# Electric linear actuator with position feedback

**Who needs it, and why**
Builders of hatches, adjustable furniture and small machines want one unit that pushes, pulls and holds a load between two pins and reports where it stands.

**Performance**
- Stroke 90 mm, nominal.
- 2000 N in push and in pull, along the rod only; brief peaks of 2500 N.
- 24 V DC, 82 W at full load.
- 10 mm/s unloaded and 7 mm/s at full load, within 10%.
- 10% duty.
- Holds its load with the power off.
- Stops itself at both ends of the stroke and can then be driven back.
- Gives its position as soon as it is powered, without a reference run.

**Size and surroundings**
- Retracted, at most 255 mm between the pins.
- At most 100 x 45 mm across, including the cable's exit but not the free cable.
- At most 1.1 kg.
- IP54.

**What it must fit**
- Two parallel pins, 6 mm or 1/4 inch.
- The rear fork is 19 mm between its cheeks and the front fork 22 mm. The cheeks are rounded at 7 mm about the pin.
- The customer's controller reverses the 24 V supply, cuts off any lasting current above 4.5 A and provides 5 V for the position signal.
- One cable for power and signal, with bare ends.

**Volume and cost**
- 20,000 a year. We make components on our own lines, and dedicated tooling is acceptable where this volume repays it. Motor internals, bearings and electrical parts may be bought.
- A middle-priced product: cost matters, but not ahead of the rated load.

**Design reasoning**

**Holding 2000 N with the power off**

I start with the screw, because the holding requirement decides most of what follows. A ball screw would need little torque, but it runs back and would need a brake. I take a single-start trapezoidal screw, Tr11x2. At its 10 mm pitch diameter the lead's slope is 2/(π x 10) = 0.064, so it locks down to a friction of about 0.06. A 4 mm lead would halve the speed the screw must turn at, but its slope of 0.127 is too steep for greased friction of 0.12.

Holding costs efficiency. At a friction of 0.12 the screw asks for 2000 N x 5 mm x tan(3.6° + 7.1°) = 1.9 N m, and only a third of the work reaches the rod.

For 10 mm/s the screw turns at 300 rpm. A 5500 rpm brushed motor through 29/11 x 28/12 x 36/12 = 18.45:1 gives 298 rpm. With 95% per stage, the motor supplies 1.9/(18.45 x 0.86) = 0.12 N m. At 0.04 N m/A that is 3 A, plus about 0.4 A of idle current: 3.4 A, or 82 W. Stall torque is 0.39 N m, so speed falls by about a third, to 6.9 mm/s. A 2500 N peak takes about 4.1 A, under the controller's cut-off of 4.5 A if friction is no higher.

That cut-off also settles the thrust bearings. Plain washers of 8 x 19 mm at a friction of 0.1 would add 2000 x 0.1 x 6.75 mm = 1.35 N m and push the motor past 5 A. I fit two thrust ball bearings, 8 x 19 x 7, one for push and one for pull, with a wrapped bush between them for the gear's side load.

**Fitting it between the pins**

A motor in line with the screw would add about 80 mm to a 232 mm pin distance, well over 255. A worm drive with the motor crosswise needs roughly 20 + 15 + 82 = 117 mm of width, over 100. So the motor lies beside the tube, 36 mm from the screw. With a 38 mm can and a tube of 15 mm radius, 2 mm is left between them.

Three spur stages bridge the 36 mm. The output gear's teeth carry 1.9 N m / 14.4 mm = 132 N. Over a 6.5 mm width at module 0.8 that is 25 MPa before the tooth's form is counted, and three to four times that at the root. Acetal would not last, so the three larger gears are sintered steel, hardened. Pressing forms the two compound gears each in one piece. The motor pinion, the smallest and fastest of the drive gears, is hobbed from 42CrMo4.

**The path of the load**

What the drive needs in close alignment sits on one front plate: bearings, gear pins, motor and tube. A housing covers the gears, and a rear cover carries the mounting stub in line with the screw. All three are die-cast in A380, which 20,000 a year repays. Outside faces and cores have draft, and only seats, joints and holes are machined. Zinc would cast as well, but I estimate 180 g for the three in aluminium; in zinc they would weigh some 440 g and take the actuator past 1.1 kg.

In push, the force goes from plate to housing walls to cover. In pull, it goes through three M3 screws. The two near the tube take most: 2000 x 51.7/63.1 / 2 = 820 N each, or 163 MPa on 5.03 mm². The lead screw, in C45, is weakest at the 4.6 mm relief beside its lock nut: 2000/16.6 mm² = 120 MPa, and 150 at the peak.

The stub is 20.6 mm across, with flats 17 mm apart at its root so that it enters the 19 mm fork. The cover's back lies 8.5 mm from the pin and its corner screw heads stand 0.4 mm proud, which leaves 1.1 mm to the cheeks. The stub's root has a 2 mm blend, and what loads it is the bending of the cover's floor. With a floor of 4.5 mm I estimate about 120 MPa of reversed stress there, which is high for a casting, and 150 at the peak, close to the alloy's yield of some 160. So the floor is 6.5 mm thick, and 4.2 behind the potentiometer. The stress falls with the square of the thickness, to 120 x (4.5/6.5)² = 58 MPa. On the motor's side, though, the potentiometer's pocket reaches 3.5 mm under the root. With a full share of the bending, the 4.2 mm there would see 120 x (4.5/4.2)² = 138 MPa. I expect less, because the thicker floor around it is stiffer, but I have not worked out how much. The rear pin stands 2 mm further back for this, which the pin distance can spare. A floor this thick may cast with pores, so the stub still needs a fatigue test.

The phosphor bronze nut is 26 mm long and works at about 5 MPa on its flanks. It screws into a 20 mm rod of 6061-T6, bored to 16 mm so that the screw's tip runs inside. Even taken alone over the full 322 mm, the rod would buckle only near 30 kN.

**Keeping the rod straight and square**

The tube carries no thrust, only the guide's torque and side forces. A plain round tube would need an added key and would leave no room for switches. An extruded 6063-T6 section gives four splines, which also hold the tube's screws, and a flat side for the switches. An acetal guide runs on the splines. Two set screws join it to the rod and bite the nut, and their holes are drilled in one jig with the eye, so the two pins stay parallel.

At the front, a moulded acetal bush guides the rod. It also closes the O-ring's groove in a glass-filled nylon cap.

**Knowing the position and stopping**

A pulse counter forgets its place when power goes. A ten-turn potentiometer does not. Geared 12:62 from the screw's tail, it turns 95/2 x 12/62 = 9.2 turns between the hard stops.

Running against a stop until the controller trips would jam the nut, so two microswitches in the tube open the motor circuit. Each switch has two diodes beside it on the switch strip. One lets the motor back away, which it otherwise could not do from a tripped switch; the other shorts it through the tripped switch, which brakes it. They are 5 A diodes for the motor's 3.4 A, and a suppressor next to them takes the winding's current while a contact moves. A spring cam on the guide presses the plungers and yields once they are home, so nothing needs adjusting. I allow a switch to open 2 mm late and the motor to coast 0.2 mm; the hard stops stand 2.5 mm beyond the stroke.

The switch leads pass the output gear in a duct on the moulded switch carrier. A junction board behind the gears joins them, the motor, the potentiometer and the cable through five plugs. The cable's strain relief is moulded on, with a flange inside the rims of cover and housing to take a pull.

**Putting it together, and getting back in**

The plate comes first, with its bush, pins and bearings. Then come the screw with rod and guide, the tube, the motor and the gears. The housing slides over the gear pins while the motor and switch plugs go ahead through its windows. Sensor, board and cover close the rear; bush, seal and cap close the front.

Three screws open the rear for the board and potentiometer. The motor's and tube's screws lie under the housing, so changing a motor means taking out gears. I accept that in exchange for having no screw heads to seal there.

**Against the brief**

- Stroke: met at 90 mm nominal; switch scatter to be tested.
- Force: not shown yet. At 2000 N the static stresses above stay under yield, but fatigue of the casting and the cover screws, the screws' preload and the plate's bending in pull are still to be worked out. At the 2500 N peak the stub's root reaches about 58 x 1.25 = 72 MPa, under half the alloy's yield of some 160. Where the potentiometer's pocket reaches under it, the bound is 138 x 1.25 = 172 MPa, past yield. A broken stub would drop a hatch, so before release the stress at the pocket must be worked out, and the floor there thickened if it stays near yield. Then the peak and the stub's fatigue life are to be tested.
- Speed: met unloaded by calculation, 9.9 mm/s against 9 to 11. At full load 6.9 mm/s is for a cold motor, and warmth slows it toward the limit of 6.3; to be worked out hot, and the winding changed if it falls short.
- Power: 82 W by calculation, with nothing to spare, so not yet shown; to be tested with real friction and a warm motor. If it draws more, the winding or the gear ratio must change.
- Duty: the winding loses 3.4² x 2.4 = 28 W running, 2.8 W on average; temperature to be tested. A 120 °C cut-out guards a stall.
- Holding: met at the assumed friction of 0.12, against 0.06 needed; creep under vibration to be tested, and a brake added if it shows.
- Stopping at the ends: provided for, to be tested. If a switch fails, the nut meets a plain face and may jam. Whether the motor can free it must be worked out; if not, nut and collar need stops that meet sideways, which the model lacks.
- Position at power-up: met over the whole travel.
- Pin distance: met, 232 mm.
- Cross-section: met, 87 x 40 mm over the strain relief.
- Mass: estimated at 960 g, to be weighed.
- IP54: to be tested. The gaskets and the sealed joints are the doubtful places.
- Pins and forks: met, with 6.4 mm holes, the stub's 17 mm in the 19 mm fork and the rod's 20 mm in the 22 mm one.
- Controller and cable: met at the rated load, with five cores and 3.4 A against 4.5 A. The peak's 4.1 A is too close to call before friction is measured.
- Volume: the processes suit 20,000 a year.
- Cost: not costed.

design.py (build123d, millimetres) builds the pieces and their assembly, and ends with product, the parts list, where each made piece names the folder of its shop programs. Its other words: bodies: what moves as one, the first standing still; joins: how the copies of a body hold; joints: a tree, each at 0 in the pose drawn; stops: copies that meet at the end of a range; couples: gears, screws, belts and cables; followers: pushed along until they touch; cables: drawn only; order: each copy with the way it comes from, and how far; show: about six seconds of the product at work; stands: false if it is held, hung or bolted down; mounted: what a wall, door or bench holds; bends: pressed aside as the other moves; carries: the load of its use; yearly: how many are made in a year; spec: the ratings, loads, sizes and flows of such a product; drives: what moves each axis; tools: tool points with their payload. Part 1 of 3:

FILE: design.py
"""DC linear actuator with position feedback: 24 V, 90 mm stroke, 2000 N, 10 mm/s unloaded and 7 at full load, 10% duty.

x runs along the rod, with the rear pin at REAR_PIN, the motor lies toward -y, and both pin holes stand along z.
Pieces are built with their Z along the rod, their X toward the tube's flat side and their Y up.
"""

import math

from build123d import *


# ---------------------------------------------------------------- ratings
STROKE = 90  # between the limit switches
OVERRUN = 2.5  # from each switch to its hard stop; a switch opens 2 late at worst, and the shorted motor coasts 0.2
FORCE = 2000
SPEED = 10
VOLTS = 24
MOTOR_OHMS = 2.4

# ---------------------------------------------------------------- stations along the rod
PIN_DISTANCE = 232
REAR_PIN = -2  # set back to make room for the cover's thick floor
FRONT_PIN = REAR_PIN + PIN_DISTANCE
PIN_HOLE = 6.4  # for a 6 mm or 1/4 inch clevis pin
EYE_END = 9  # metal beyond each pin's middle
COVER_BACK = 6.5
COVER_RIM = 23
COVER_GASKET = 0.5
SEAM = 57.5
PLATE = 5
SEAT_END = 75
TUBE_END = 205
CAP_LENGTH = 9.5
COVER_DEPTH = COVER_RIM - COVER_BACK
HOUSING_BACK = COVER_RIM + COVER_GASKET
HOUSING_DEPTH = SEAM - HOUSING_BACK
TUBE_START = SEAM + PLATE
CAP_GASKET = 0.4
TUBE_LENGTH = TUBE_END - CAP_GASKET - TUBE_START
ROD_TIP = FRONT_PIN + EYE_END

# ---------------------------------------------------------------- gearbox
BOX_HALF = 20  # half its thickness, at the seam
BOX_END = 20.8  # from the rod's axis to the flat end
BOX_BEVEL = (8, 9.5)
MOTOR_Y = -36
AXIS_Z = BOX_HALF
STOCK, SEAM_STOCK = 0.3, 0.8  # on machined faces of the castings; their gates lie in the stock at the seam
GRIP, BEARING_GRIP = 0.02, 0.01  # interference of bushes and pins, and of the thrust bearings' washers, in their seats
EDGE = 0.3  # broken edges and lead-ins
OUTER_DRAFT = 1.2
HOUSING_DRAFT = 0.85
CORE_DRAFT, BLEND = 2.5, 0.8
PIN_DRAFT = 2  # cored holes
BOX_WALL = 2
REAR_INSET = HOUSING_DEPTH * math.tan(math.radians(HOUSING_DRAFT))
REAR_WALL = 1.9  # at the gasket
WEB_FRONT, WEB_BACK = 44, 41  # the housing's partition
WEB_HOLE = 14
COVER_FLOOR, POT_FLOOR, POT_POCKET = 6.5, 4.2, 23.4  # the floor carries the stub, and is thinner only behind the potentiometer
BRIDGE_WIDTH = 30  # of the rib that joins the motor's pad to the tube seat
CORNER_SCREWS = [(11.4, 15.5), (11.4, -15.5)]
APEX_SCREW = (MOTOR_Y - 15.7, 0)
BOX_SCREWS = [*CORNER_SCREWS, APEX_SCREW]
BOX_BOSS = 3.4  # radius
CORNER_RECESS, APEX_RECESS, RECESS_WIDTH = 2, 2.5, 6.8
BOX_SCREW_LENGTH = 54
PIP_D, PIP_HEIGHT, PIP_TAPPED, PIP_DRILLED = 5.6, 3.3, 5.8, 6.7
M3, M3_DRILL, M3_CLEAR, M3_SINK = 3, 2.5, 3.4, 6.9
STUB_D, STUB_FLATS = 20.6, 17  # at the root
STUB_FACE = STUB_FLATS / 2 - (COVER_BACK - REAR_PIN) * math.tan(math.radians(OUTER_DRAFT))  # a flat, at the pin
STUB_CORE, STUB_CORE_DEPTH = 10, 9
STUB_BLEND = 2  # at the stub's root, which takes the whole push and pull
GASKET_WIDTH = 3.1
RIM_OUTSIDE = BOX_HALF - REAR_INSET
RIM_INSIDE = RIM_OUTSIDE - REAR_WALL
COVER_LUG_WIDTH, COVER_LUG_THICKNESS, COVER_LUG_HEIGHT, COVER_LUG_PLAY = 4, 1.8, 3.5, 0.1  # they centre cover and gasket in the housing

# ---------------------------------------------------------------- tube, seat and cap
TUBE_R = 15
TUBE_FLAT, TUBE_FLAT_HALF = 19, 9
TUBE_BORE_R, TUBE_INNER_FLAT, TUBE_INNER_HALF = 13.5, 17.8, 7.9
RIB_R = 3.3
PORTS = [(-11.4, 10), (-11.4, -10)]
INNER_PORTS = [(9.5, 10), (9.5, -10)]  # they hold the tube's flat side down on the plate
TUBE_SCREWS = [*PORTS, *INNER_PORTS]
PORT_D, PORT_SLIT, SPLINE_R = 2.3, 1.2, 2.4  # screw ports for ST2.9
LIP, LIP_Z = 0.8, 6.6  # the lip that holds the switch carrier down
ST29, ST29_CLEAR, ST29_HEAD, ST29_RIM, ST29_SINK = 2.9, 3.2, 5.5, 0.4, 6.5  # head to ISO 7050, 1.7 high with its rim; countersink to ISO 15065
TUBE_SCREW_LENGTH, CAP_SCREW_LENGTH = 16, 19
SEAT_R, SEAT_CORNER = 17.6, 10.2
SEAT_SIDE, SEAT_SIDE_HALF, SEAT_SIDE_R = -16.7, 16.4, 4.5
SEAT_PLAY, SEAT_DRAFT = 0.1, 1
CAP_PROUD, MOULD_DRAFT = 0.25, 0.6
CAP_LIP = 2.5
SEAL_CORD, SEAL_BORE, SEAL_WIDTH = 2, 23.2, 2.8  # groove for an O-ring 20 x 2, squeezed 20%
SIDE_SCREW_BACK = 6  # from the cap to the small flush screw in the tube's flat
SIDE_SCREW, SIDE_SCREW_HEAD, SIDE_SCREW_LENGTH, SIDE_SCREW_CLEAR, SIDE_SCREW_PILOT = 2.5, 4.7, 8, 2.7, 2
ROD_BUSH_SEAT, ROD_BUSH_BORE, ROD_BUSH_SPIGOT, LUG_WIDTH = 24.2, 20.25, 9, 5.4
LUG_FACE = TUBE_INNER_FLAT - 0.1
ROD_BUSH_SHANK = CAP_LENGTH - CAP_LIP - SEAL_WIDTH
SLIDE_PLAY = 0.2  # a side, of plastic pieces in the tube

# ---------------------------------------------------------------- rod, nut and lead screw, all but the rod's end
ROD_D, ROD_BORE = 20, 16
ROD_BORE_DEPTH, DRILL_POINT, EYE_SINK = 131, 140, 8
ROD_THREAD, ROD_PITCH, ROD_THREAD_DEPTH = 17, 1, 10.5
LEAD, SCREW_D, SCREW_ROOT, NUT_BORE, NUT_ROOT = 2, 11, 8.5, 9, 11.5  # Tr11x2, ISO 2904
FLANK_PLAY = 0.05  # a flank, as in the fit 7H/7e
GROOVE_FLOOR = LEAD / 2 + FLANK_PLAY - (SCREW_D - LEAD / 2 - SCREW_ROOT) * math.tan(math.radians(15))
NUT_BACK, NUT_LENGTH, NUT_HEX, NUT_HEAD = 80, 26, 18, 4
NUT_CORNERS, NUT_NOSE, NUT_SINK = 19.8, 15.6, 11.8  # the corners are turned to pass the guide
NUT_RELIEF, NUT_RELIEF_WIDTH, NUT_THREAD_END = 0.7, 2, 13  # of the rod's thread
GUIDE_X, GUIDE_LENGTH, GUIDE_BORE = 89, 25, 20.1  # x of its middle
GUIDE_JAW_Y, GUIDE_OPENING = 9.5, (-5.5, 5.1)  # where it passes the switches
M4, M4_DRILL, SET_SCREW_LENGTH, SET_SCREW_HOLE, SET_SCREW_X = 4, 3.3, 5, 4.1, 97.5  # set once, in line with the eye, which they clock to the guide
ROD_BACK = NUT_BACK + NUT_HEAD
ROD_LENGTH = ROD_TIP - ROD_BACK
BEARING_BORE, THRUST_D, THRUST_HEIGHT, THRUST_BALL = 8, 19, 7, 3.2  # F8-19M, one for push and one for pull
JOURNAL_D, JOURNAL_BUSH_D, JOURNAL_BUSH_LENGTH = 7.98, 10, 4  # the bush between them takes the gear's side load
HUB_D, HUB_HEIGHT, HUB_RIM = 25.3, 10.8, 1.3
HUB_POCKET, HUB_SEAT, HUB_DEPTH = 20.4, 2, 6.5  # room for the pull bearing, and the length of its seat
PULL_BEARING_BACK = SEAM + HUB_DEPTH - THRUST_HEIGHT
JOURNAL_X = SEAM + (HUB_DEPTH + HUB_HEIGHT) / 2
COLLAR_D = 14
COLLAR_BACK = SEAM + HUB_HEIGHT + THRUST_HEIGHT
COLLAR_FRONT = NUT_BACK - OVERRUN
THREAD_START = COLLAR_FRONT + 2 * LEAD
THREAD_END = NUT_BACK + NUT_LENGTH + STROKE + OVERRUN
TIP_D, TIP_COLLAR_D, TIP_COLLAR_LENGTH, TIP_WASHER = 8, 15.5, 6, (15, 5.3, 2)
SCREW_TIP = THREAD_END + TIP_COLLAR_LENGTH + 0.15  # the washer seats on steel
M5, M5_DRILL, TIP_SCREW_LENGTH, TIP_THREAD_DEPTH, TIP_DRILLED, TIP_CENTRE = 5, 4.2, 10, 10, 12.5, 0.4
GEAR_FLATS, FLAT_RUN_OUT = 6.5, 0.5
LOCK_THREAD, LOCK_RELIEF, NUT_WASHER = 6, 4.6, 1.6
TAIL_D, TAIL_FLAT, TAIL_LENGTH = 3, 1.1, 4  # the flat is measured from the axis
TAIL_END = WEB_BACK - TAIL_LENGTH

# ---------------------------------------------------------------- gears: module, pinion's teeth, wheel's teeth, profile shift
STAGE_1 = (0.6, 11, 29, 0.4)
STAGE_2 = (0.8, 12, 28, 0.4)
STAGE_3 = (0.8, 12, 36, 0.4)
SENSOR_STAGE = (0.5, 12, 62, 0.3)  # 9.2 turns of the potentiometer from hard stop to hard stop
BACKLASH = 0.1
WHEEL_WIDTH, OUTPUT_WIDTH, PINION_WIDTH = 5, 6.5, 5.8
GEAR_HUB, GEAR_HUB_D, END_PLAY = 0.5, 8.5, 0.2
COMPOUND_LENGTH = SEAM - WEB_FRONT - 2 * END_PLAY
OUTPUT_BACK = PULL_BEARING_BACK - OUTPUT_WIDTH
AXLE_D, AXLE_LENGTH, AXLE_GRIP, AXLE_BORE = 3, 20, 4, 3.05
AXLE_DRILL, AXLE_REAMED, AXLE_DRILLED, WEB_REAMED = 2.8, 4.2, 4.8, 2.7  # the reamed holes end in steps, which trap the pins
GEAR_BUSH_D, GEAR_BUSH_LENGTH = 4.5, 3
SECOND_ANGLE = 196  # of the second gear's pin, about the screw


def centres(stage):
    return stage[0] * (stage[1] + stage[2]) / 2


def polar(origin, radius, angle):
    return origin[0] + radius * math.cos(math.radians(angle)), origin[1] + radius * math.sin(math.radians(angle))


def heading(a, b):
    return math.degrees(math.atan2(b[1] - a[1], b[0] - a[0]))


def meshed(at, turn, teeth, mate_at, mate_teeth):
    """The turn at which the mate's gap faces this gear's tooth."""
    line = heading(at, mate_at)
    return line + 180 - (turn - line) * teeth / mate_teeth + 180 / mate_teeth


SCREW_AT, MOTOR_AT = (0, 0), (MOTOR_Y, 0)
SECOND_AT = polar(SCREW_AT, centres(STAGE_3), SECOND_ANGLE)
GEAR_SPAN = math.dist(MOTOR_AT, SECOND_AT)
FIRST_ANGLE = heading(MOTOR_AT, SECOND_AT) + math.degrees(math.acos((centres(STAGE_1) ** 2 + GEAR_SPAN**2 - centres(STAGE_2) ** 2) / (2 * centres(STAGE_1) * GEAR_SPAN)))
FIRST_AT = polar(MOTOR_AT, centres(STAGE_1), FIRST_ANGLE)
SENSOR_AT = (-centres(SENSOR_STAGE), 0)
SECOND_TURN = meshed(SCREW_AT, 0, STAGE_3[2], SECOND_AT, STAGE_3[1])
FIRST_TURN = meshed(SECOND_AT, SECOND_TURN, STAGE_2[2], FIRST_AT, STAGE_2[1])
ROTOR_TURN = meshed(FIRST_AT, FIRST_TURN, STAGE_1[2], MOTOR_AT, STAGE_1[1])
SENSOR_TURN = meshed(SCREW_AT, 0, SENSOR_STAGE[1], SENSOR_AT, SENSOR_STAGE[2])

# ---------------------------------------------------------------- motor
MOTOR_D = 38
MOTOR_PAD, MOTOR_GASKET = 1.5, 1
FRONT_CAP_LENGTH, CAN_LENGTH, END_CAP_LENGTH = 6.5, 67.5, 4
END_BOSS_D, END_BOSS_HEIGHT, END_BOSS_CHAMFER = 13, 2.3, 0.8
MOTOR_FACE = TUBE_START + MOTOR_PAD + MOTOR_GASKET
CAN_START = MOTOR_FACE + FRONT_CAP_LENGTH + MOTOR_GASKET
END_CAP_START = CAN_START + CAN_LENGTH + MOTOR_GASKET
# the motor's inside
CAN_BORE, CAN_SEAT, CAN_SEAT_DEPTH, SPIGOT_D, SPIGOT_LENGTH = 34, 34.3, 3, 34.25, 3
PILOT_D, PILOT_LENGTH, PILOT_PLAY = 13, 4, 0.04
CAP_FLOOR, CAP_POCKET_D, CARD_D, CARD_THICKNESS = 3.5, 30, 31.4, 1.6
STAKES, STAKE_WIDTH, STAKE_SIZE = 4, 2, 0.6
MOUNT_SCREWS, MOUNT_SCREW_LENGTH = [(0, 12.5), (0, -12.5)], 12
TIE_SCREWS, TIE_LENGTH, TIE_SINK, TIE_HEAD_HOLE, TIE_POST = [(13.8, 0), (-13.8, 0)], 70, 3, 6.2, 9
TIE_THREAD_DEPTH, TIE_DRILLED = 7.5, 8.8
LEAD_RADIUS, LEAD_ANGLE, LEAD_SPREAD, LEAD_HOLE_D, EYELET = 11.5, 221, 12, 3, 1.1
LEAD_HOLES = [polar((0, 0), LEAD_RADIUS, LEAD_ANGLE + side * LEAD_SPREAD) for side in (1, -1)]
MOTOR_WINDOW = (5.7, 10.8)  # in gasket, plate and web; the motor's plug passes it
SLEEVE_D, SLEEVE_BORE, SLEEVE_LENGTH, SLEEVE_START = 3.1, 2, 31, 39
SHAFT_D, SHAFT_END_PLAY, PINION_SEAT, PINION_FLAT, PINION_SINK = 4, 0.3, 3, 1.2, 3.4
BUSH_D, BUSH_LENGTH, BUSH_FLANGE_D, BUSH_FLANGE = 8, 8, 12, 2
END_HUB = 2.2
END_FLOOR = BUSH_LENGTH - BUSH_FLANGE - END_HUB + 0.5
MAGNET_START, MAGNET_LENGTH, MAGNET_BORE, MAGNET_ARC = 89, 42, 24, 125
HOLDER_START = CAN_START + CAN_SEAT_DEPTH
HOLDER_BORE, HOLDER_RIM, HOLDER_PRONG, HOLDER_PLAY = 30.8, 0.8, 10, 0.05
KEY_WIDTH, KEY_LENGTH, KEY_PLAY = 3, 1.4, 0.1  # of the magnet holder, in the front cap's spigot
STACK_START, STACK_LENGTH, STACK_D, STACK_SLOTS = 91, 38, 23, 12
COIL_D, COIL_END = 20, 5
COMMUTATOR_START, COMMUTATOR_LENGTH, COMMUTATOR_D = 72.5, 10, 10
BRUSH, BRUSH_LENGTH, BRUSH_SPRING = 4, 5.5, 3.8
CUT_OUT, CUT_OUT_RADIUS, CUT_OUT_ANGLE = (3.6, 7, 15), 12.7, 150  # the thermal cut-out reaches to the coils' ends
CARD_START = MOTOR_FACE + FRONT_CAP_LENGTH
BRUSH_X = CARD_START + CARD_THICKNESS + BRUSH / 2 + 0.05

# ---------------------------------------------------------------- position sensor
POT_D, POT_LENGTH, POT_BUSH, POT_BUSH_LENGTH, POT_PITCH = 22.2, 18.6, 9.5, 8, 0.794  # the 7/8 inch size, with its 3/8-32 bush
POT_SHAFT, POT_SHAFT_LENGTH, POT_FLAT = 6.35, 10.8, 2.4  # the shaft is ordered short and flatted; the stock length is 20.6
POT_NUT, POT_NUT_HEIGHT = 12.7, 2.4
POT_FACE, POT_TURN, POT_PEG, POT_PEG_D = 29.8, 20, 7.6, 2
POT_LUG_REACH, POT_LUG_Z, POT_LUG_PITCH = 13.1, -14.3, 2.5
SENSOR_WIDTH, SENSOR_HUB = 2.2, 2.6
SENSOR_BACK = POT_FACE + POT_SHAFT_LENGTH - SENSOR_HUB
BRACKET_THICKNESS, BRACKET_SLOT = 1, 1.5
POST_Y, POST_Z, POST_D, POST_TAPPED, POST_SCREW_LENGTH = 14.5, 13.6, 6.4, 8, 8
BRACKET_POSTS = [(SENSOR_AT[0] - POST_Y, side * POST_Z) for side in (1, -1)]
BOARD_POSTS = [(SENSOR_AT[0] + POST_Y, side * POST_Z) for side in (1, -1)]
BRACKET_FRONT = POT_FACE + BRACKET_THICKNESS

# ---------------------------------------------------------------- limit switches, their carrier and their cam
CARRIER_WALL, CARRIER_PLAY, CARRIER_END_PLAY = 0.9, 0.1, 0.2
CARRIER_FLOOR = TUBE_INNER_FLAT - CARRIER_PLAY - CARRIER_WALL  # y of the face that the switches lie on
CARRIER_START, CARRIER_END = TUBE_START + CARRIER_END_PLAY, TUBE_END - ROD_BUSH_SPIGOT - CARRIER_END_PLAY
DUCT_START, DUCT_ROOF_END, DUCT_END, DUCT_MOUTH = 42.8, 58, 64.2, 66  # the carrier's tail, which keeps three leads off the output gear
DUCT_ROOF, DUCT_WALL, DUCT_WIDTH, DUCT_FLANGES = 15.3, 1, 7.2, 13.6
STRIP_WINDOW, STRIP_WINDOW_Y = (5.8, 14), 14.9  # in plate and web; the strip's plug passes it, and then the duct
SWITCH, SWITCH_FOOT, SWITCH_HOLE, SWITCH_HOLE_PITCH = (19.8, 10.2, 6.4), 2.9, 2.35, 9.5  # subminiature microswitch; heights are from its mounting holes
SWITCH_PINS, SWITCH_PIN, SWITCH_PIN_HOLE = (-8, 0.8, 8), (0.5, 2, 1.2), 1.5  # COM, NO and NC, cropped 1 under the strip
PLUNGER_X, PLUNGER_D, PLUNGER_EDGE, PLUNGER_LENGTH = -2.5, 2, 0.4, 2.8
PLUNGER_FREE, PLUNGER_TRIP, PLUNGER_STOP = 8.9, 8.4, 7.9
SWITCH_Y, SWITCH_Z, PEG_D, PEG_HEIGHT = CARRIER_FLOOR - SWITCH[2] / 2, -2.7, 2.4, 4.5
CAM_THICKNESS, CAM_WIDTH, CAM_BEND, CAM_RAMP, CAM_HOOK, CAM_SPAN = 0.2, 3, 0.8, 30, 2, 14  # span: between the middles of its two curls
RAIL_Y, RAIL_Z, RAIL_THICKNESS, RAIL_LENGTH, RAIL_BARB, RAIL_EDGE = 11.8, 7.6, 1.7, CAM_SPAN + 0.6, 0.3, 0.8  # the barb has a square back; in the tube, the carrier's floor traps the spring too
# The crown reaches past a plunger's switching point by more than the plays of guide and carrier, the switch's scatter and the spring's give.
# The bow is short, so that its ramps are stiff enough for a switch of 2 N; once the plunger is home it yields, so no switch is forced.
CAM_Z = SWITCH_Z + PLUNGER_TRIP - 1.3
PLUNGER_HELD = PLUNGER_TRIP - 0.4  # where the unbent ramp stands when the switch opens
CAM_CURL = polar((CAM_SPAN / 2, RAIL_Z), CAM_BEND + CAM_THICKNESS, CAM_RAMP - 90)  # where a ramp ends
CAM_CROWN = CAM_CURL[0] - (CAM_CURL[1] - CAM_Z) / math.tan(math.radians(CAM_RAMP))  # half its length
TRIP_REACH = CAM_CROWN + (SWITCH_Z + PLUNGER_HELD - CAM_Z) / math.tan(math.radians(CAM_RAMP)) + PLUNGER_D / 2 - PLUNGER_EDGE * (1 - math.tan(math.radians(CAM_RAMP / 2)))
SWITCHES = [(GUIDE_X - TRIP_REACH - PLUNGER_X, 1), (GUIDE_X + STROKE + TRIP_REACH + PLUNGER_X, -1)]  # x, and the way from COM to NC

# ---------------------------------------------------------------- switch strip and junction board
STRIP_THICKNESS, STRIP_START, STRIP_SHOULDER, STRIP_NECK, STRIP_CORNER = 1, 64.4, 70.2, 11.8, 0.5  # it stands on edge, and its neck passes the hub
STRIP_TOP = SWITCH_Z - SWITCH_FOOT
STRIP_PADS, STRIP_PAD_HOLE = [(66.1 + 2.5 * k, 15.2) for k in range(3)], 1.1
DIODE, DIODE_TABS = (4.4, 3.6, 2.3), (5.4, 2, 1)  # case SMB
DIODES = [x + side * (SWITCH[0] / 2 + gap) for x, side in SWITCHES for gap in (4, 10.5)]  # x; two beside each switch, lower than its case
SUPPRESSOR_X = DIODES[1] + 6.5
BOARD_FRONT, BOARD_THICKNESS, BOARD_HOLE = 35, 1.6, 3.2
BOARD_OUTLINE = [(-8, -16.8), (-0.5, -16.8), (3, -10.8), (15.3, -10.8), (15.3, 10.8), (3, 10.8), (-0.5, 16.8), (-8, 16.8), (-8, 10), (-5.2, 9), (-5.2, -9), (-8, -10)]
BOARD_CORNER = 0.8
BOARD_BACK = BOARD_FRONT - BOARD_THICKNESS
XT30, MR30, PH = (2, 5, 1.8, 10.2), (3, 3.5, 1.8, 13.3), (3, 2, 0.75, 7.9)  # poles, pitch, hole and length of AMASS XT30 and MR30, and of JST PH
POWER_WIDTH, POWER_MATED, POWER_SHROUD, POWER_TONGUE, POWER_TAIL = 5.2, 14, 9.5, 5.5, 3
PH_WIDTH, PH_HEIGHT, PH_MATED, PH_OFFSET = 4.5, 6, 8, 0.55
SOCKETS = {"supply": (XT30, 6, -4.5), "motor": (XT30, -0.3, -4.5), "switches": (MR30, 12.3, -2), "sensor": (PH, -0.3, 5.6), "signal": (PH, 6, 5.6)}  # kind, y, z

# ---------------------------------------------------------------- cable
CABLE_D, POWER_CORE, SIGNAL_CORE = 5.5, 1.5, 1
RELIEF_X, RELIEF_ANGLE = 24, 210
RELIEF_NOTCH, RELIEF_NECK = 7.6, 8.1
RELIEF_FLANGE, RELIEF_FLANGE_THICKNESS = 11, 1.5
RELIEF_ROOT_D, RELIEF_TIP_D, RELIEF_REACH = 9.2, 8, 32.5  # reach: from the motor's axis
RELIEF_GROOVES, RELIEF_GROOVE_PITCH, RELIEF_RIB = 3, 2.8, 1.4
RELIEF_INSIDE = RIM_INSIDE - 2.5
JACKET_START, JACKET_END = RELIEF_INSIDE - 1, RELIEF_REACH + 0.5

UP = (Align.CENTER, Align.CENTER, Align.MIN)
DOWN = (Align.CENTER, Align.CENTER, Align.MAX)


# ================================================================ planes and sketches
def up(z):
    return Plane.XY.offset(z)


def down(z):
    return Plane((0, 0, z), x_dir=(1, 0, 0), z_dir=(0, 0, -1))


def rise(height, angle):
    return height * math.tan(math.radians(angle))


def from_motor(points):
    return [(MOTOR_Y + x, y) for x, y in points]


def socket_pins(name):
    (poles, pitch, *_), y, z = SOCKETS[name]
    return [(y, z + (k - (poles - 1) / 2) * pitch) for k in range(poles)]


def switch_pins(x, side):
    """COM, NO and NC on the strip."""
    return [(x + side * along, SWITCH_Y) for along in SWITCH_PINS]


def window(size, grow=0):
    with BuildSketch() as opening:
        RectangleRounded(size[0] + 2 * grow, size[1] + 2 * grow, 0.6 + grow)
    return opening.sketch


def motor_window(centre=MOTOR_AT):
    return Location(polar(centre, LEAD_RADIUS, LEAD_ANGLE), LEAD_ANGLE)


def cover_lugs():
    """Places on the rim's inner edge, with X pointing outward."""
    sides = [Location((y, side * RIM_INSIDE), side * 90) for y in (MOTOR_Y + 10, 3) for side in (1, -1)]
    return [*sides, Location((BOX_END - BOX_HALF + RIM_INSIDE, 6.5), 0), Location(polar(MOTOR_AT, RIM_INSIDE - 0.15, 140), 140)]


def box_outline(inset=0):
    """The gearbox seen along the rod: round at the motor, with two bevelled corners at the tube."""
    slope = math.atan2(BOX_BEVEL[1], BOX_BEVEL[0])
    half, end = BOX_HALF - inset, BOX_END - inset
    top = BOX_END - BOX_BEVEL[0] - inset * math.tan(slope / 2)
    side = BOX_HALF - BOX_BEVEL[1] - inset * math.tan(math.pi / 4 - slope / 2)
    with BuildSketch() as outline:
        with BuildLine():
            Polyline((MOTOR_Y, -half), (top, -half), (end, -side), (end, side), (top, half), (MOTOR_Y, half))
            ThreePointArc((MOTOR_Y, half), (MOTOR_Y - half, 0), (MOTOR_Y, -half))
        make_face()
    return outline.sketch


def box_room(inset, apex_boss=BOX_BOSS):
    """The room inside the gearbox's walls and its three screw bosses."""
    with BuildSketch() as room:
        add(box_outline(inset))
        with Locations(CORNER_SCREWS):
            Circle(BOX_BOSS, mode=Mode.SUBTRACT)
        with Locations(APEX_SCREW):
            Circle(apex_boss, mode=Mode.SUBTRACT)
        fillet([v for v in room.vertices() if abs(v.X - MOTOR_Y) > 1], 1.8)
    return room.sketch


def teardrop(radius, flat, half):
    """A circle drawn out along two tangents to a flat."""
    angle = heading((0, 0), (flat, half)) + math.degrees(math.acos(radius / math.hypot(flat, half)))
    with BuildSketch() as drop:
        with BuildLine():
            Polyline(polar((0, 0), radius, -angle), (flat, -half), (flat, half), polar((0, 0), radius, angle))
            ThreePointArc(polar((0, 0), radius, angle), (-radius, 0), polar((0, 0), radius, -angle))
        make_face()
    return drop.sketch


def tube_outline(grow=0):
    with BuildSketch() as outline:
        add(teardrop(TUBE_R + grow, TUBE_FLAT + grow, TUBE_FLAT_HALF + 0.7 * grow))
        with Locations(PORTS):
            Circle(RIB_R + grow)
        fillet([v for v in outline.vertices() if v.X < 0 and abs(v.Y) > 1 and abs(math.hypot(v.X, v.Y) - TUBE_R - grow) < 0.01], 0.8)
        fillet(outline.vertices().group_by(Axis.X)[-1], 1 + grow)
    return outline.sketch


def tube_room(play=0):
    """The tube's bore, with the four splines round its screw ports."""
    with BuildSketch() as room:
        add(teardrop(TUBE_BORE_R - play, TUBE_INNER_FLAT - play, TUBE_INNER_HALF - 0.7 * play))
        with Locations(TUBE_SCREWS):
            Circle(SPLINE_R + play, mode=Mode.SUBTRACT)
    return room.sketch


def tube_section():
    with BuildSketch() as section:
        add(tube_outline())
        add(tube_room(), mode=Mode.SUBTRACT)
        with Locations((CARRIER_FLOOR - CARRIER_PLAY, LIP_Z)):
            Rectangle(LIP, TUBE_FLAT_HALF - LIP_Z, align=(Align.MAX, Align.MIN))
        for port in TUBE_SCREWS:
            with Locations(Location(port, heading(port, (0, 0)))):
                Circle(PORT_D / 2, mode=Mode.SUBTRACT)
                Rectangle(2 * SPLINE_R, PORT_SLIT, align=(Align.MIN, Align.CENTER), mode=Mode.SUBTRACT)
    return section.sketch


def seat_outline():
    with BuildSketch() as outline:
        add(teardrop(SEAT_R, BOX_END - rise(PLATE, OUTER_DRAFT), SEAT_CORNER))
        with Locations((SEAT_SIDE, 0)):
            Rectangle(5, 4 * SEAT_R, align=(Align.MAX, Align.CENTER), mode=Mode.SUBTRACT)
            RectangleRounded(-SEAT_SIDE, 2 * SEAT_SIDE_HALF, SEAT_SIDE_R, align=(Align.MIN, Align.CENTER))
    return outline.sketch


def disc(diameter, bore=0):
    with BuildSketch() as section:
        Circle(diameter / 2)
        if bore:
            Circle(bore / 2, mode=Mode.SUBTRACT)
    return section.sketch


def flatted(diameter, flat, both=False):
    """A shaft's section with a flat at that distance from the axis, or two."""
    with BuildSketch() as section:
        Circle(diameter / 2)
        with Locations((0, flat)):
            Rectangle(diameter, 2 * flat if both else 2 * diameter, align=(Align.CENTER, Align.MAX), mode=Mode.INTERSECT)
    return section.sketch


def teeth(stage, wheel):
    """Outline of a stage's pinion or wheel, with a tooth on +X; each flank is two arcs on the 20 degree involute, and under the base circle the root is fully round."""
    module, count, shift = stage[0], stage[1 + wheel], -stage[3] if wheel else stage[3]
    pressure, pitch = math.radians(20), module * count / 2
    base, root, tip = pitch * math.cos(pressure), pitch - (1.25 - shift) * module, pitch + (1 + shift) * module
    at_base = (module * (math.pi / 2 + 2 * shift * math.tan(pressure)) - BACKLASH / 2) / (2 * pitch) + math.tan(pressure) - pressure

    def half_angle(radius):
        roll = math.acos(min(base / radius, 1))
        return math.degrees(at_base - math.tan(roll) + roll)

    foot = max(base, root)
    radii = [foot + (tip - foot) * (k / 4) ** 1.5 for k in range(5)]
    with BuildSketch() as outline:
        with BuildLine():
            for k in range(count):
                middle, step = 360 * k / count, 360 / count
                rising = [polar((0, 0), r, middle - half_angle(r)) for r in radii]
                falling = [polar((0, 0), r, middle + half_angle(r)) for r in reversed(radii)]
                ThreePointArc(rising[:3])
                ThreePointArc(rising[2:])
                Line(rising[-1], falling[0])
                ThreePointArc(falling[:3])
                ThreePointArc(falling[2:])
                ThreePointArc(falling[-1], polar((0, 0), root - 0.08 * module, middle + step / 2), polar((0, 0), foot, middle + step - half_angle(foot)))
        make_face()
    return outline.sketch


def drafted(plane, section, depth, angle, blend):
    """A core or boss that narrows from its section on the plane, with its far edge rounded."""
    with BuildPart() as body:
        extrude(plane * section, depth)
        draft(body.faces().filter_by(plane, reverse=True), plane, angle)
        fillet(body.faces().sort_by(Axis(plane.origin, plane.z_dir))[-1].edges(), blend)
    return body.part


def half_section(points):
    """Half the section of a turned piece, from (radius, z) corners."""
    with BuildSketch(Plane.XZ) as section:
        with BuildLine():
            Polyline(points, close=True)
        make_face()
    return section.sketch


def thread_groove(floor, mouth):
    """One turn of a trapezoidal groove, from the radius of its floor to the radius where it is open."""
    open_half = GROOVE_FLOOR / 2 + rise(abs(mouth - floor), 15)
    section = half_section([(floor, -GROOVE_FLOOR / 2), (floor, GROOVE_FLOOR / 2), (mouth, open_half), (mouth, -open_half)])
    with BuildPart() as groove:
        sweep(section, Edge.make_helix(LEAD, LEAD, floor), is_frenet=True)
    return groove.part


# ================================================================ gearbox castings
def gear_plate_casting():
    """Z = 0 is the seam; the tube seat, bearing hub and motor pad stand toward +Z."""
    seat_height = SEAT_END - TUBE_START
    with BuildPart() as plate:
        extrude(up(-SEAM_STOCK) * box_outline(-rise(SEAM_STOCK, OUTER_DRAFT)), PLATE + SEAM_STOCK, taper=OUTER_DRAFT)
        add(drafted(up(PLATE), seat_outline(), seat_height, OUTER_DRAFT, EDGE))
        with BuildSketch(up(PLATE)):
            with Locations(MOTOR_AT):
                Circle(MOTOR_D / 2 + 0.1)
                Rectangle(-MOTOR_Y - TUBE_R / 2, BRIDGE_WIDTH, align=(Align.MIN, Align.CENTER))
        extrude(amount=MOTOR_PAD, taper=3)
        with Locations(CORNER_SCREWS):
            add(drafted(up(PLATE), disc(PIP_D), PIP_HEIGHT, 3, 0.6))
        extrude(up(PLATE) * tube_outline(SEAT_PLAY), seat_height, taper=-SEAT_DRAFT, mode=Mode.SUBTRACT)
        with BuildSketch(up(PLATE)):
            Circle(HUB_D / 2)
            with Locations(INNER_PORTS):
                Circle(SPLINE_R + SLIDE_PLAY, mode=Mode.SUBTRACT)
            with Locations((STRIP_WINDOW_Y - 0.2, 0)):
                Rectangle(*STRIP_WINDOW, mode=Mode.SUBTRACT)
        extrude(amount=HUB_HEIGHT + HUB_RIM - PLATE, taper=CORE_DRAFT)
        with BuildSketch(down(HUB_HEIGHT + HUB_RIM)):
            Circle(THRUST_D / 2 - STOCK)
        extrude(amount=HUB_RIM - STOCK, taper=CORE_DRAFT, mode=Mode.SUBTRACT)
        pocket, seat, bore, lead_in, floor = HUB_POCKET / 2, THRUST_D / 2 - STOCK, JOURNAL_BUSH_D / 2 - STOCK, HUB_DEPTH - HUB_SEAT - 1, HUB_DEPTH - STOCK
        revolve(half_section([
            (0, -SEAM_STOCK), (pocket, -SEAM_STOCK), (pocket - rise(SEAM_STOCK + lead_in, CORE_DRAFT), lead_in), (seat, lead_in + 1.5), (seat - 0.1, floor),
            (bore, floor), (bore - 0.2, HUB_HEIGHT + STOCK), (0, HUB_HEIGHT + STOCK),
        ]), Axis.Z, mode=Mode.SUBTRACT)
        with BuildSketch(up(-SEAM_STOCK)):
            with Locations(MOTOR_AT):
                Circle(PILOT_D / 2 - STOCK)
        extrude(amount=SEAM_STOCK + PLATE + MOTOR_PAD, taper=CORE_DRAFT, mode=Mode.SUBTRACT)
        for place, size, depth in ((motor_window(), MOTOR_WINDOW, SEAM_STOCK + PLATE + MOTOR_PAD), (Location((STRIP_WINDOW_Y, 0)), STRIP_WINDOW, SEAM_STOCK + PLATE)):
            with BuildSketch(up(-SEAM_STOCK)):
                with Locations(place):
                    add(window(size, rise(depth, PIN_DRAFT)))
            extrude(amount=depth, taper=PIN_DRAFT, mode=Mode.SUBTRACT)
    return plate.part


def make_gear_plate():
    with BuildPart() as plate:
        add(gear_plate_casting())
        split(bisect_by=Plane.XY)
        chamfer(plate.faces().sort_by(Axis.Z)[0].outer_wire().edges(), EDGE)
        Cylinder((THRUST_D - BEARING_GRIP) / 2, HUB_DEPTH, align=UP, mode=Mode.SUBTRACT)  # seats of the two F8-19M bearings' housing washers, M7
        with Locations(down(HUB_DEPTH)):  # seat of the wrapped bush, H7
            CounterSinkHole(JOURNAL_BUSH_D / 2, JOURNAL_BUSH_D / 2 + EDGE, HUB_HEIGHT, 90)
        with Locations(up(HUB_HEIGHT + HUB_RIM)):
            Cylinder((THRUST_D - BEARING_GRIP) / 2, HUB_RIM, align=DOWN, mode=Mode.SUBTRACT)
            Cone(THRUST_D / 2 - EDGE, THRUST_D / 2 + EDGE, 2 * EDGE, align=DOWN, mode=Mode.SUBTRACT)
        for at, diameter, sink, depth in (
            (MOTOR_AT, PILOT_D, PILOT_D + 2 * EDGE, PLATE + MOTOR_PAD),
            *[(at, AXLE_D - GRIP, AXLE_D + 2 * EDGE, AXLE_REAMED) for at in (FIRST_AT, SECOND_AT)],
            *[(at, M3, M3 + 2 * EDGE, PIP_TAPPED) for at in CORNER_SCREWS],
            (APEX_SCREW, M3, M3 + 2 * EDGE, PLATE + MOTOR_PAD),
            *[(at, M3_CLEAR, M3_SINK, PLATE + MOTOR_PAD) for at in from_motor(MOUNT_SCREWS)],
            *[(at, ST29_CLEAR, ST29_SINK, PLATE) for at in TUBE_SCREWS],
        ):
            with Locations(Location(at) * Location(down(0))):
                CounterSinkHole(diameter / 2, sink / 2, depth, 90)
        with Locations(FIRST_AT, SECOND_AT):
            Cylinder(AXLE_DRILL / 2, AXLE_DRILLED, align=UP, mode=Mode.SUBTRACT)
        with Locations(CORNER_SCREWS):
            Cylinder(M3_DRILL / 2, PIP_DRILLED, align=UP, mode=Mode.SUBTRACT)
    return plate.part


def relief_notch(z_floor, z_mouth):
    """The notch in a rim that squeezes the strain relief's neck."""
    plane = up(z_mouth) if z_floor > z_mouth else down(z_mouth)
    with BuildPart() as notch:
        with BuildSketch(plane):
            with Locations((RIM_OUTSIDE - REAR_WALL / 2, 0)):
                Rectangle(3 * REAR_WALL, RELIEF_NOTCH + 0.1)
        extrude(amount=abs(z_floor - z_mouth), taper=PIN_DRAFT)
    return Location(MOTOR_AT, RELIEF_ANGLE) * notch.part


def gear_housing_casting():
    """Z = 0 is the seam. The drive gears lie in front of the web, sensor and junction board behind it."""
    front, back, rim = WEB_FRONT - SEAM, WEB_BACK - SEAM, -HOUSING_DEPTH - STOCK
    with BuildPart() as housing:
        extrude(down(SEAM_STOCK) * box_outline(-rise(SEAM_STOCK, HOUSING_DRAFT)), SEAM_STOCK - rim, taper=HOUSING_DRAFT)
        add(drafted(down(SEAM_STOCK), box_room(BOX_WALL), SEAM_STOCK - front, CORE_DRAFT, BLEND), mode=Mode.SUBTRACT)
        add(drafted(up(rim), box_room(REAR_INSET + REAR_WALL), back - rim, CORE_DRAFT, BLEND), mode=Mode.SUBTRACT)
        for posts, top in ((BRACKET_POSTS, BRACKET_FRONT), (BOARD_POSTS, BOARD_FRONT)):
            with BuildSketch(down(back)):
                for x, y in posts:
                    with Locations(Location((x, y), math.copysign(90, y))):
                        root = POST_D + 2 * rise(WEB_BACK - top, 3)
                        Circle(root / 2)
                        Rectangle(RIM_OUTSIDE - POST_Z - 0.8, root, align=(Align.MIN, Align.CENTER))
            extrude(amount=WEB_BACK - top, taper=3)
        with BuildSketch(down(front)):
            Circle(WEB_HOLE / 2)
        extrude(amount=front - back, taper=3, mode=Mode.SUBTRACT)
        for level, way, length, less in ((front + BLEND, -1, front + BLEND - back, 0), (back - BLEND, 1, BLEND, 0.2)):
            with BuildSketch(up(level)):
                for place, size in ((motor_window(), MOTOR_WINDOW), (Location((STRIP_WINDOW_Y, 0)), STRIP_WINDOW)):
                    with Locations(place):
                        add(window(size, rise(length, 3) - less))
            extrude(amount=way * length, taper=3, mode=Mode.SUBTRACT)
        for plane, length in ((down(SEAM_STOCK), SEAM_STOCK - back), (up(rim), back - rim)):
            with BuildSketch(plane):
                with Locations(BOX_SCREWS):
                    Circle(M3_CLEAR / 2 + rise(length, PIN_DRAFT))
            extrude(amount=length, taper=PIN_DRAFT, mode=Mode.SUBTRACT)
        add(relief_notch(RELIEF_X + RELIEF_NOTCH / 2 - SEAM, rim), mode=Mode.SUBTRACT)
    return housing.part


def make_gear_housing():
    with BuildPart() as housing:
        add(gear_housing_casting())
        split(bisect_by=Plane.XY, keep=Keep.BOTTOM)
        split(bisect_by=up(-HOUSING_DEPTH))
        chamfer(housing.faces().sort_by(Axis.Z)[-1].outer_wire().edges(), EDGE)
        with Locations(up(WEB_FRONT - SEAM)):
            with Locations(FIRST_AT, SECOND_AT):
                CounterSinkHole(AXLE_BORE / 2, AXLE_BORE / 2 + EDGE, WEB_REAMED, 90)
                Hole(AXLE_DRILL / 2, WEB_FRONT - WEB_BACK)
        for posts, top in ((BRACKET_POSTS, BRACKET_FRONT), (BOARD_POSTS, BOARD_FRONT)):
            with Locations(down(top - SEAM)):
                with Locations(posts):
                    CounterSinkHole(M3 / 2, M3 / 2 + EDGE, POST_TAPPED, 90)
                    Hole(M3_DRILL / 2, WEB_FRONT - top)
    return housing.part


def cover_notch():
    return relief_notch(RELIEF_X - RELIEF_NOTCH / 2 - COVER_RIM, 0)


def cover_lug(floor):
    """A rib on the cover's wall that runs on past the rim, along the housing's wall."""
    spread = rise(COVER_GASKET - floor, CORE_DRAFT)
    with BuildPart() as lug:
        with BuildSketch(up(floor)):
            with Locations((spread - COVER_LUG_PLAY, 0)):
                Rectangle(COVER_LUG_THICKNESS + 2 * spread, COVER_LUG_WIDTH + 2 * spread, align=(Align.MAX, Align.CENTER))
        extrude(amount=COVER_LUG_HEIGHT - floor, taper=CORE_DRAFT)
        chamfer(lug.faces().sort_by(Axis.Z)[-1].edges().sort_by(Axis.X)[-1], 0.7)
    return lug.part


def rear_cover_casting():
    """Z = 0 is the rim; the mounting stub stands toward -Z."""
    back, floor = -COVER_DEPTH, COVER_FLOOR - COVER_DEPTH
    with BuildPart() as cover:
        add(drafted(down(0), box_outline(REAR_INSET), COVER_DEPTH, OUTER_DRAFT, 0.5))
        add(drafted(down(back), flatted(STUB_D, STUB_FLATS / 2, both=True), COVER_BACK - REAR_PIN + EYE_END, OUTER_DRAFT, 1))
        fillet(cover.faces().filter_by(Plane.XY).sort_by(Axis.Z)[1].inner_wires().edges(), STUB_BLEND)
        add(drafted(down(0), box_room(REAR_INSET + REAR_WALL, BOX_BOSS + 0.3), -floor, CORE_DRAFT + 0.3, BLEND), mode=Mode.SUBTRACT)
        add(drafted(down(floor), disc(STUB_CORE), STUB_CORE_DEPTH, 10, 2 * BLEND), mode=Mode.SUBTRACT)
        with Locations(SENSOR_AT):
            add(drafted(down(floor), disc(POT_POCKET), COVER_FLOOR - POT_FLOOR, 10, BLEND), mode=Mode.SUBTRACT)
        for at, outward, depth in ((CORNER_SCREWS[0], 80, CORNER_RECESS), (CORNER_SCREWS[1], -80, CORNER_RECESS), (APEX_SCREW, 180, APEX_RECESS)):
            with BuildSketch(up(back)):
                with Locations(Location(at, outward)):
                    Circle(RECESS_WIDTH / 2)
                    Rectangle(RECESS_WIDTH, RECESS_WIDTH, align=(Align.MIN, Align.CENTER))
            extrude(amount=depth, taper=5, mode=Mode.SUBTRACT)
            with Locations(at):
                Cone(M3_CLEAR / 2, M3_CLEAR / 2 + rise(COVER_DEPTH - depth, PIN_DRAFT), COVER_DEPTH - depth, align=DOWN, mode=Mode.SUBTRACT)
        add(cover_notch(), mode=Mode.SUBTRACT)
        with Locations(cover_lugs()):
            add(cover_lug(floor))
    return cover.part


def make_rear_cover():
    with BuildPart() as cover:
        add(rear_cover_casting())
        for side in (1, -1):
            with Locations(Plane((0, side * STUB_FACE, REAR_PIN - COVER_RIM), z_dir=(0, side, 0))):
                CounterSinkHole(PIN_HOLE / 2, PIN_HOLE / 2 + EDGE, STUB_FLATS, 90)
    return cover.part


def cover_gasket_outline():
    with BuildSketch() as outline:
        add(box_outline(REAR_INSET))
        add(box_outline(REAR_INSET + GASKET_WIDTH), mode=Mode.SUBTRACT)
        with Locations(BOX_SCREWS):
            Circle(M3_CLEAR / 2 + GASKET_WIDTH)
            Circle(M3_CLEAR / 2, mode=Mode.SUBTRACT)
        add(box_outline(REAR_INSET), mode=Mode.INTERSECT)
        with Locations(Location(polar(MOTOR_AT, RIM_OUTSIDE, RELIEF_ANGLE), RELIEF_ANGLE)):
            Rectangle(4 * GASKET_WIDTH, RELIEF_NOTCH + 0.1, mode=Mode.SUBTRACT)
        with Locations(cover_lugs()):
            Rectangle(GASKET_WIDTH, COVER_LUG_WIDTH + 0.4, align=(Align.MAX, Align.CENTER), mode=Mode.SUBTRACT)
    return outline.sketch


def make_cover_gasket():
    with BuildPart() as gasket:
        extrude(cover_gasket_outline(), COVER_GASKET)
    return gasket.part


def make_jacket():
    """The cable where the strain relief is moulded onto it, with that piece's origin."""
    with BuildPart() as jacket:
        extrude(Plane.YZ.offset(JACKET_START) * disc(CABLE_D), JACKET_END - JACKET_START)
    return jacket.part


def make_strain_relief():
    """The origin is on the motor's axis; the cable leaves along +X. It is fused to the jacket, and its inner flange takes a pull on the cable."""
    flange_face = RIM_OUTSIDE + RELIEF_FLANGE_THICKNESS
    with BuildPart() as relief:
        with Locations((RELIEF_INSIDE, 0, 0)):
            Box(flange_face - RELIEF_INSIDE, RELIEF_FLANGE, RELIEF_FLANGE, align=(Align.MIN, Align.CENTER, Align.CENTER))
        fillet(relief.edges().filter_by(Axis.X), 1)
        Cylinder(RIM_OUTSIDE + 0.1, RELIEF_FLANGE, mode=Mode.SUBTRACT)
        with BuildSketch(up(-RELIEF_FLANGE / 2)):
            Circle(RIM_INSIDE - 0.3)
            with Locations((RELIEF_INSIDE, -RELIEF_NECK / 2)):  # the screw's boss leaves no room for the flange on one side
                Rectangle(RELIEF_FLANGE, (RELIEF_NECK + RELIEF_FLANGE) / 2, align=Align.MIN, mode=Mode.INTERSECT)
        extrude(amount=RELIEF_FLANGE)
        with Locations((RELIEF_INSIDE, 0, 0)):
            Box(flange_face - RELIEF_INSIDE - 0.5, RELIEF_NECK, RELIEF_NECK, align=(Align.MIN, Align.CENTER, Align.CENTER))
        with BuildSketch():
            Polygon((flange_face, 0), (RELIEF_REACH, 0), (RELIEF_REACH, RELIEF_TIP_D / 2), (flange_face, RELIEF_ROOT_D / 2), align=None)
        revolve(axis=Axis.X)
        with BuildPart(mode=Mode.SUBTRACT):
            with BuildSketch():
                with Locations((RELIEF_REACH - RELIEF_GROOVE_PITCH * (RELIEF_GROOVES + 1) / 2, CABLE_D / 2 + 0.8)):
                    with GridLocations(RELIEF_GROOVE_PITCH, 1, RELIEF_GROOVES, 1):
                        Rectangle(1.1, 2, align=(Align.CENTER, Align.MIN))
            revolve(axis=Axis.X)
            Box(2 * RELIEF_REACH, 2 * RELIEF_FLANGE, RELIEF_RIB, mode=Mode.SUBTRACT)  # a rib on each side bridges the grooves
        add(make_jacket(), mode=Mode.SUBTRACT)
    return relief.part


# ================================================================ tube, cap and rod
def make_outer_tube():
    with BuildPart() as tube:
        extrude(tube_section(), TUBE_LENGTH)
        with Locations(Plane((TUBE_FLAT, 0, TUBE_END - SIDE_SCREW_BACK - TUBE_START), z_dir=(1, 0, 0))):
            CounterSinkHole(SIDE_SCREW_CLEAR / 2, SIDE_SCREW_HEAD / 2, TUBE_FLAT - TUBE_INNER_FLAT, 90)
    return tube.part


def make_cap_gasket():
    with BuildPart() as gasket:
        with BuildSketch():
            add(tube_outline())
            add(teardrop(TUBE_BORE_R, TUBE_INNER_FLAT, TUBE_INNER_HALF), mode=Mode.SUBTRACT)
            for port in PORTS:
                with Locations(Location(port, heading(port, (0, 0)))):
                    Circle(ST29_CLEAR / 2, mode=Mode.SUBTRACT)
                    Rectangle(SPLINE_R, ST29_CLEAR, align=(Align.MIN, Align.CENTER), mode=Mode.SUBTRACT)
        extrude(amount=CAP_GASKET)
    return gasket.part


def make_front_cap():
    with BuildPart() as cap:
        extrude(tube_outline(CAP_PROUD), CAP_LENGTH, taper=MOULD_DRAFT)
        chamfer(cap.faces().sort_by(Axis.Z)[-1].edges(), EDGE)
        Cylinder(SEAL_BORE / 2, CAP_LENGTH - CAP_LIP, align=UP, mode=Mode.SUBTRACT)
        Cylinder(ROD_BUSH_SEAT / 2, ROD_BUSH_SHANK, align=UP, mode=Mode.SUBTRACT)
        Cone(ROD_BUSH_SEAT / 2 + EDGE, ROD_BUSH_SEAT / 2, 1.4, align=UP, mode=Mode.SUBTRACT)
        with Locations(up(ROD_BUSH_SHANK)):  # the O-ring's lead-in
            Cone(ROD_BUSH_SEAT / 2, SEAL_BORE / 2, 0.7, align=UP, mode=Mode.SUBTRACT)
        Cylinder(ROD_D / 2 + SLIDE_PLAY, CAP_LENGTH, align=UP, mode=Mode.SUBTRACT)
        with Locations(PORTS):
            Cone(ST29_CLEAR / 2 + 0.05, ST29_CLEAR / 2 - 0.05, CAP_LENGTH, align=UP, mode=Mode.SUBTRACT)
        with BuildSketch():  # cored out from the tube's side
            add(teardrop(TUBE_BORE_R - 0.5, TUBE_INNER_FLAT - 0.4, TUBE_INNER_HALF - 0.6))
            Circle(TUBE_BORE_R, mode=Mode.SUBTRACT)
            with Locations((TUBE_FLAT, 0)):
                Rectangle(TUBE_FLAT, 2 * TUBE_R, mode=Mode.INTERSECT)
                Rectangle(2 * TUBE_FLAT, 2, mode=Mode.SUBTRACT)  # a rib
        extrude(amount=CAP_LENGTH - CAP_LIP, taper=MOULD_DRAFT, mode=Mode.SUBTRACT)
    return cap.part

def rod_bush_moulding():
    """Guides the rod, closes the O-ring's groove and centres the cap in the tube. Its lug takes the side screw and stops the switch carrier."""
    with BuildPart() as bush:
        with BuildSketch(down(0)):
            Circle(TUBE_BORE_R - 0.1)
            with Locations(TUBE_SCREWS):
                Circle(SPLINE_R + 0.1, mode=Mode.SUBTRACT)
            RectangleRounded(LUG_FACE, LUG_WIDTH, 0.6, align=(Align.MIN, Align.CENTER))
        extrude(amount=ROD_BUSH_SPIGOT, taper=MOULD_DRAFT)
        Cylinder(ROD_BUSH_SEAT / 2 - 0.15, ROD_BUSH_SHANK, align=UP)
        chamfer(bush.faces().sort_by(Axis.Z)[-1].edges(), EDGE)
        with Locations(up(-ROD_BUSH_SPIGOT)):
            length = ROD_BUSH_SPIGOT + ROD_BUSH_SHANK
            Cone(ROD_BUSH_BORE / 2 + rise(length, MOULD_DRAFT), ROD_BUSH_BORE / 2, length, align=UP, mode=Mode.SUBTRACT)
            Cone(ROD_BUSH_BORE / 2 + 0.6, ROD_BUSH_BORE / 2, 1, align=UP, mode=Mode.SUBTRACT)
    return bush.part


def make_rod_bush():
    with BuildPart() as bush:
        add(rod_bush_moulding())
        with Locations(Plane((LUG_FACE, 0, -SIDE_SCREW_BACK), z_dir=(1, 0, 0))):
            Hole(SIDE_SCREW_PILOT / 2, LUG_FACE - ROD_D / 2 + 1)
    return bush.part


def make_rod():
    """In one piece, with a solid end; the eye and the set screws' holes are drilled in one jig."""
    outer, bore, thread = ROD_D / 2, ROD_BORE / 2, ROD_THREAD / 2
    with BuildPart() as rod:
        revolve(half_section([
            (thread, 0), (outer - EDGE, 0), (outer, EDGE), (outer, ROD_LENGTH - EDGE), (outer - EDGE, ROD_LENGTH), (0, ROD_LENGTH),
            (0, ROD_BORE_DEPTH + rise(bore, 90 - DRILL_POINT / 2)), (bore, ROD_BORE_DEPTH), (bore, ROD_THREAD_DEPTH), (thread, ROD_THREAD_DEPTH),
        ]), Axis.Z)
        for side in (1, -1):
            with Locations(Plane((0, side * outer, ROD_LENGTH - EYE_END), z_dir=(0, side, 0))):
                CounterSinkHole(PIN_HOLE / 2, EYE_SINK / 2, outer, 90)
            with Locations(Plane((0, side * outer, SET_SCREW_X - ROD_BACK), z_dir=(0, side, 0))):
                Hole(M4 / 2, outer / 2)
    return rod.part


# ================================================================ screw and nut
def screw_profile():
    """(radius, z) from the tail to the tip; Z = 0 is the collar's thrust face."""
    lock, journal, root, crest, tip = LOCK_THREAD / 2, JOURNAL_D / 2, SCREW_ROOT / 2 - 0.1, SCREW_D / 2, TIP_D / 2
    shoulder, lead_in = OUTPUT_BACK + 0.5, 1
    return [(r, x - COLLAR_BACK) for r, x in (
        (TAIL_D / 2 - EDGE, TAIL_END), (TAIL_D / 2, TAIL_END + EDGE), (TAIL_D / 2, WEB_BACK), (lock - 0.6, WEB_BACK), (lock, WEB_BACK + 0.6),
        (lock, shoulder - 2), (LOCK_RELIEF / 2, shoulder - 2), (LOCK_RELIEF / 2, shoulder), (journal - EDGE, shoulder), (journal, shoulder + EDGE),
        (journal, COLLAR_BACK), (COLLAR_D / 2, COLLAR_BACK), (COLLAR_D / 2, COLLAR_FRONT), (root, COLLAR_FRONT), (root, THREAD_START), (crest, THREAD_START),
        (crest, THREAD_END - lead_in), (crest - lead_in, THREAD_END), (tip, THREAD_END), (tip, SCREW_TIP - EDGE), (tip - EDGE, SCREW_TIP),
    )]


def make_lead_screw():
    profile = screw_profile()
    tail, tip = profile[0][1], profile[-1][1]
    with BuildPart() as screw:
        with BuildPart() as threaded:
            start, end = THREAD_START - COLLAR_BACK, THREAD_END - COLLAR_BACK
            revolve(half_section([(0, start), (SCREW_D / 2, start), *profile[-5:-3], (0, end)]), Axis.Z)
            with Locations([(0, 0, k * LEAD) for k in range(int(start / LEAD) - 1, int(end / LEAD) + 2)]):
                add(thread_groove(SCREW_ROOT / 2, SCREW_D / 2 + 0.2), mode=Mode.SUBTRACT)
        revolve(half_section([(0, tail), *profile[:-6], (0, start)]), Axis.Z)
        revolve(half_section([(0, end), *profile[-3:], (0, tip)]), Axis.Z)
        with Locations(*[(0, side * (GEAR_FLATS + 2) / 2, SEAM + FLAT_RUN_OUT - COLLAR_BACK) for side in (1, -1)]):
            Box(BEARING_BORE, 2, OUTPUT_WIDTH + 2, align=DOWN, mode=Mode.SUBTRACT)
        with Locations((0, TAIL_FLAT + 1, tail)):
            Box(TAIL_D, 2, TAIL_LENGTH, align=UP, mode=Mode.SUBTRACT)
        with Locations(up(tip)):
            CounterSinkHole(M5 / 2, M5 / 2 + TIP_CENTRE, TIP_THREAD_DEPTH, 60)
            Hole(M5_DRILL / 2, TIP_DRILLED)
    return screw.part


NUT_GROOVE = (COLLAR_BACK + LEAD / 2 - NUT_BACK) % LEAD  # where the nut's groove crosses +X, facing the screw's ridge


def make_drive_nut():
    """The rod is screwed home on its head, and two set screws bite its nose."""
    corner, thread, relief, nose = NUT_CORNERS / 2, ROD_THREAD / 2, ROD_THREAD / 2 - NUT_RELIEF, NUT_NOSE / 2
    with BuildPart() as nut:
        revolve(half_section([
            (0, 0), (corner, 0), (corner, NUT_HEAD), (relief, NUT_HEAD), (relief, NUT_HEAD + NUT_RELIEF_WIDTH), (thread, NUT_HEAD + NUT_RELIEF_WIDTH), (thread, NUT_THREAD_END),
            (nose, NUT_THREAD_END + thread - nose), (nose, NUT_LENGTH - EDGE), (nose - EDGE, NUT_LENGTH), (0, NUT_LENGTH),
        ]), Axis.Z)
        with BuildSketch():
            RegularPolygon(NUT_HEX / 2, 6, major_radius=False, rotation=30)
        extrude(amount=NUT_LENGTH, mode=Mode.INTERSECT)
        with Locations(down(0)):
            CounterSinkHole(NUT_BORE / 2, NUT_SINK / 2, NUT_LENGTH, 90)
        with Locations([(0, 0, NUT_GROOVE + k * LEAD) for k in range(-2, int(NUT_LENGTH / LEAD) + 1)]):
            add(thread_groove(NUT_ROOT / 2, NUT_BORE / 2 - 0.2), mode=Mode.SUBTRACT)
    return nut.part


def nut_guide_moulding():
    """Z = 0 is its middle. A sleeve on the rod, keyed by the tube's splines and open toward the switches; its rail carries the cam spring."""
    low, high, barb = RAIL_Z - RAIL_THICKNESS / 2, RAIL_Z + RAIL_THICKNESS / 2, RAIL_Y + CAM_WIDTH + 0.1
    with BuildSketch() as outline:
        with BuildLine():
            Polyline(
                (-TUBE_R, -TUBE_R), (GUIDE_JAW_Y, -TUBE_R), (GUIDE_JAW_Y, GUIDE_OPENING[0]), (0, GUIDE_OPENING[0]), (0, GUIDE_OPENING[1]), (RAIL_Y, GUIDE_OPENING[1]), (RAIL_Y, low),
                (barb, low), (barb, low - RAIL_BARB), (barb + RAIL_EDGE / 2, low - RAIL_BARB), (barb + RAIL_EDGE, low), (barb + RAIL_EDGE, high), (GUIDE_JAW_Y, high), (GUIDE_JAW_Y, TUBE_R), (-TUBE_R, TUBE_R), close=True,
            )
        make_face()
        add(tube_room(SLIDE_PLAY), mode=Mode.INTERSECT)
        Circle(GUIDE_BORE / 2, mode=Mode.SUBTRACT)
    with BuildPart() as guide:
        extrude(outline.sketch, GUIDE_LENGTH / 2, taper=MOULD_DRAFT)
        with Locations((RAIL_Y - 0.15, 0, RAIL_LENGTH / 2)):
            Box(TUBE_R, 2 * TUBE_R, GUIDE_LENGTH, align=(Align.MIN, Align.CENTER, Align.MIN), mode=Mode.SUBTRACT)
        mirror(about=Plane.XY)
    return guide.part


def make_nut_guide():
    with BuildPart() as guide:
        add(nut_guide_moulding())
        with Locations(Location((0, 0, SET_SCREW_X - GUIDE_X), (90, 0, 0))):
            Cylinder(SET_SCREW_HOLE / 2, 2 * TUBE_R, mode=Mode.SUBTRACT)
    return guide.part


CAM_FLAT = CAM_CROWN - rise(CAM_BEND + CAM_THICKNESS, CAM_RAMP / 2)  # half the crown, between its bends
CAM_SLOPE = math.dist((CAM_CROWN, CAM_Z), CAM_CURL) - (CAM_CROWN - CAM_FLAT)
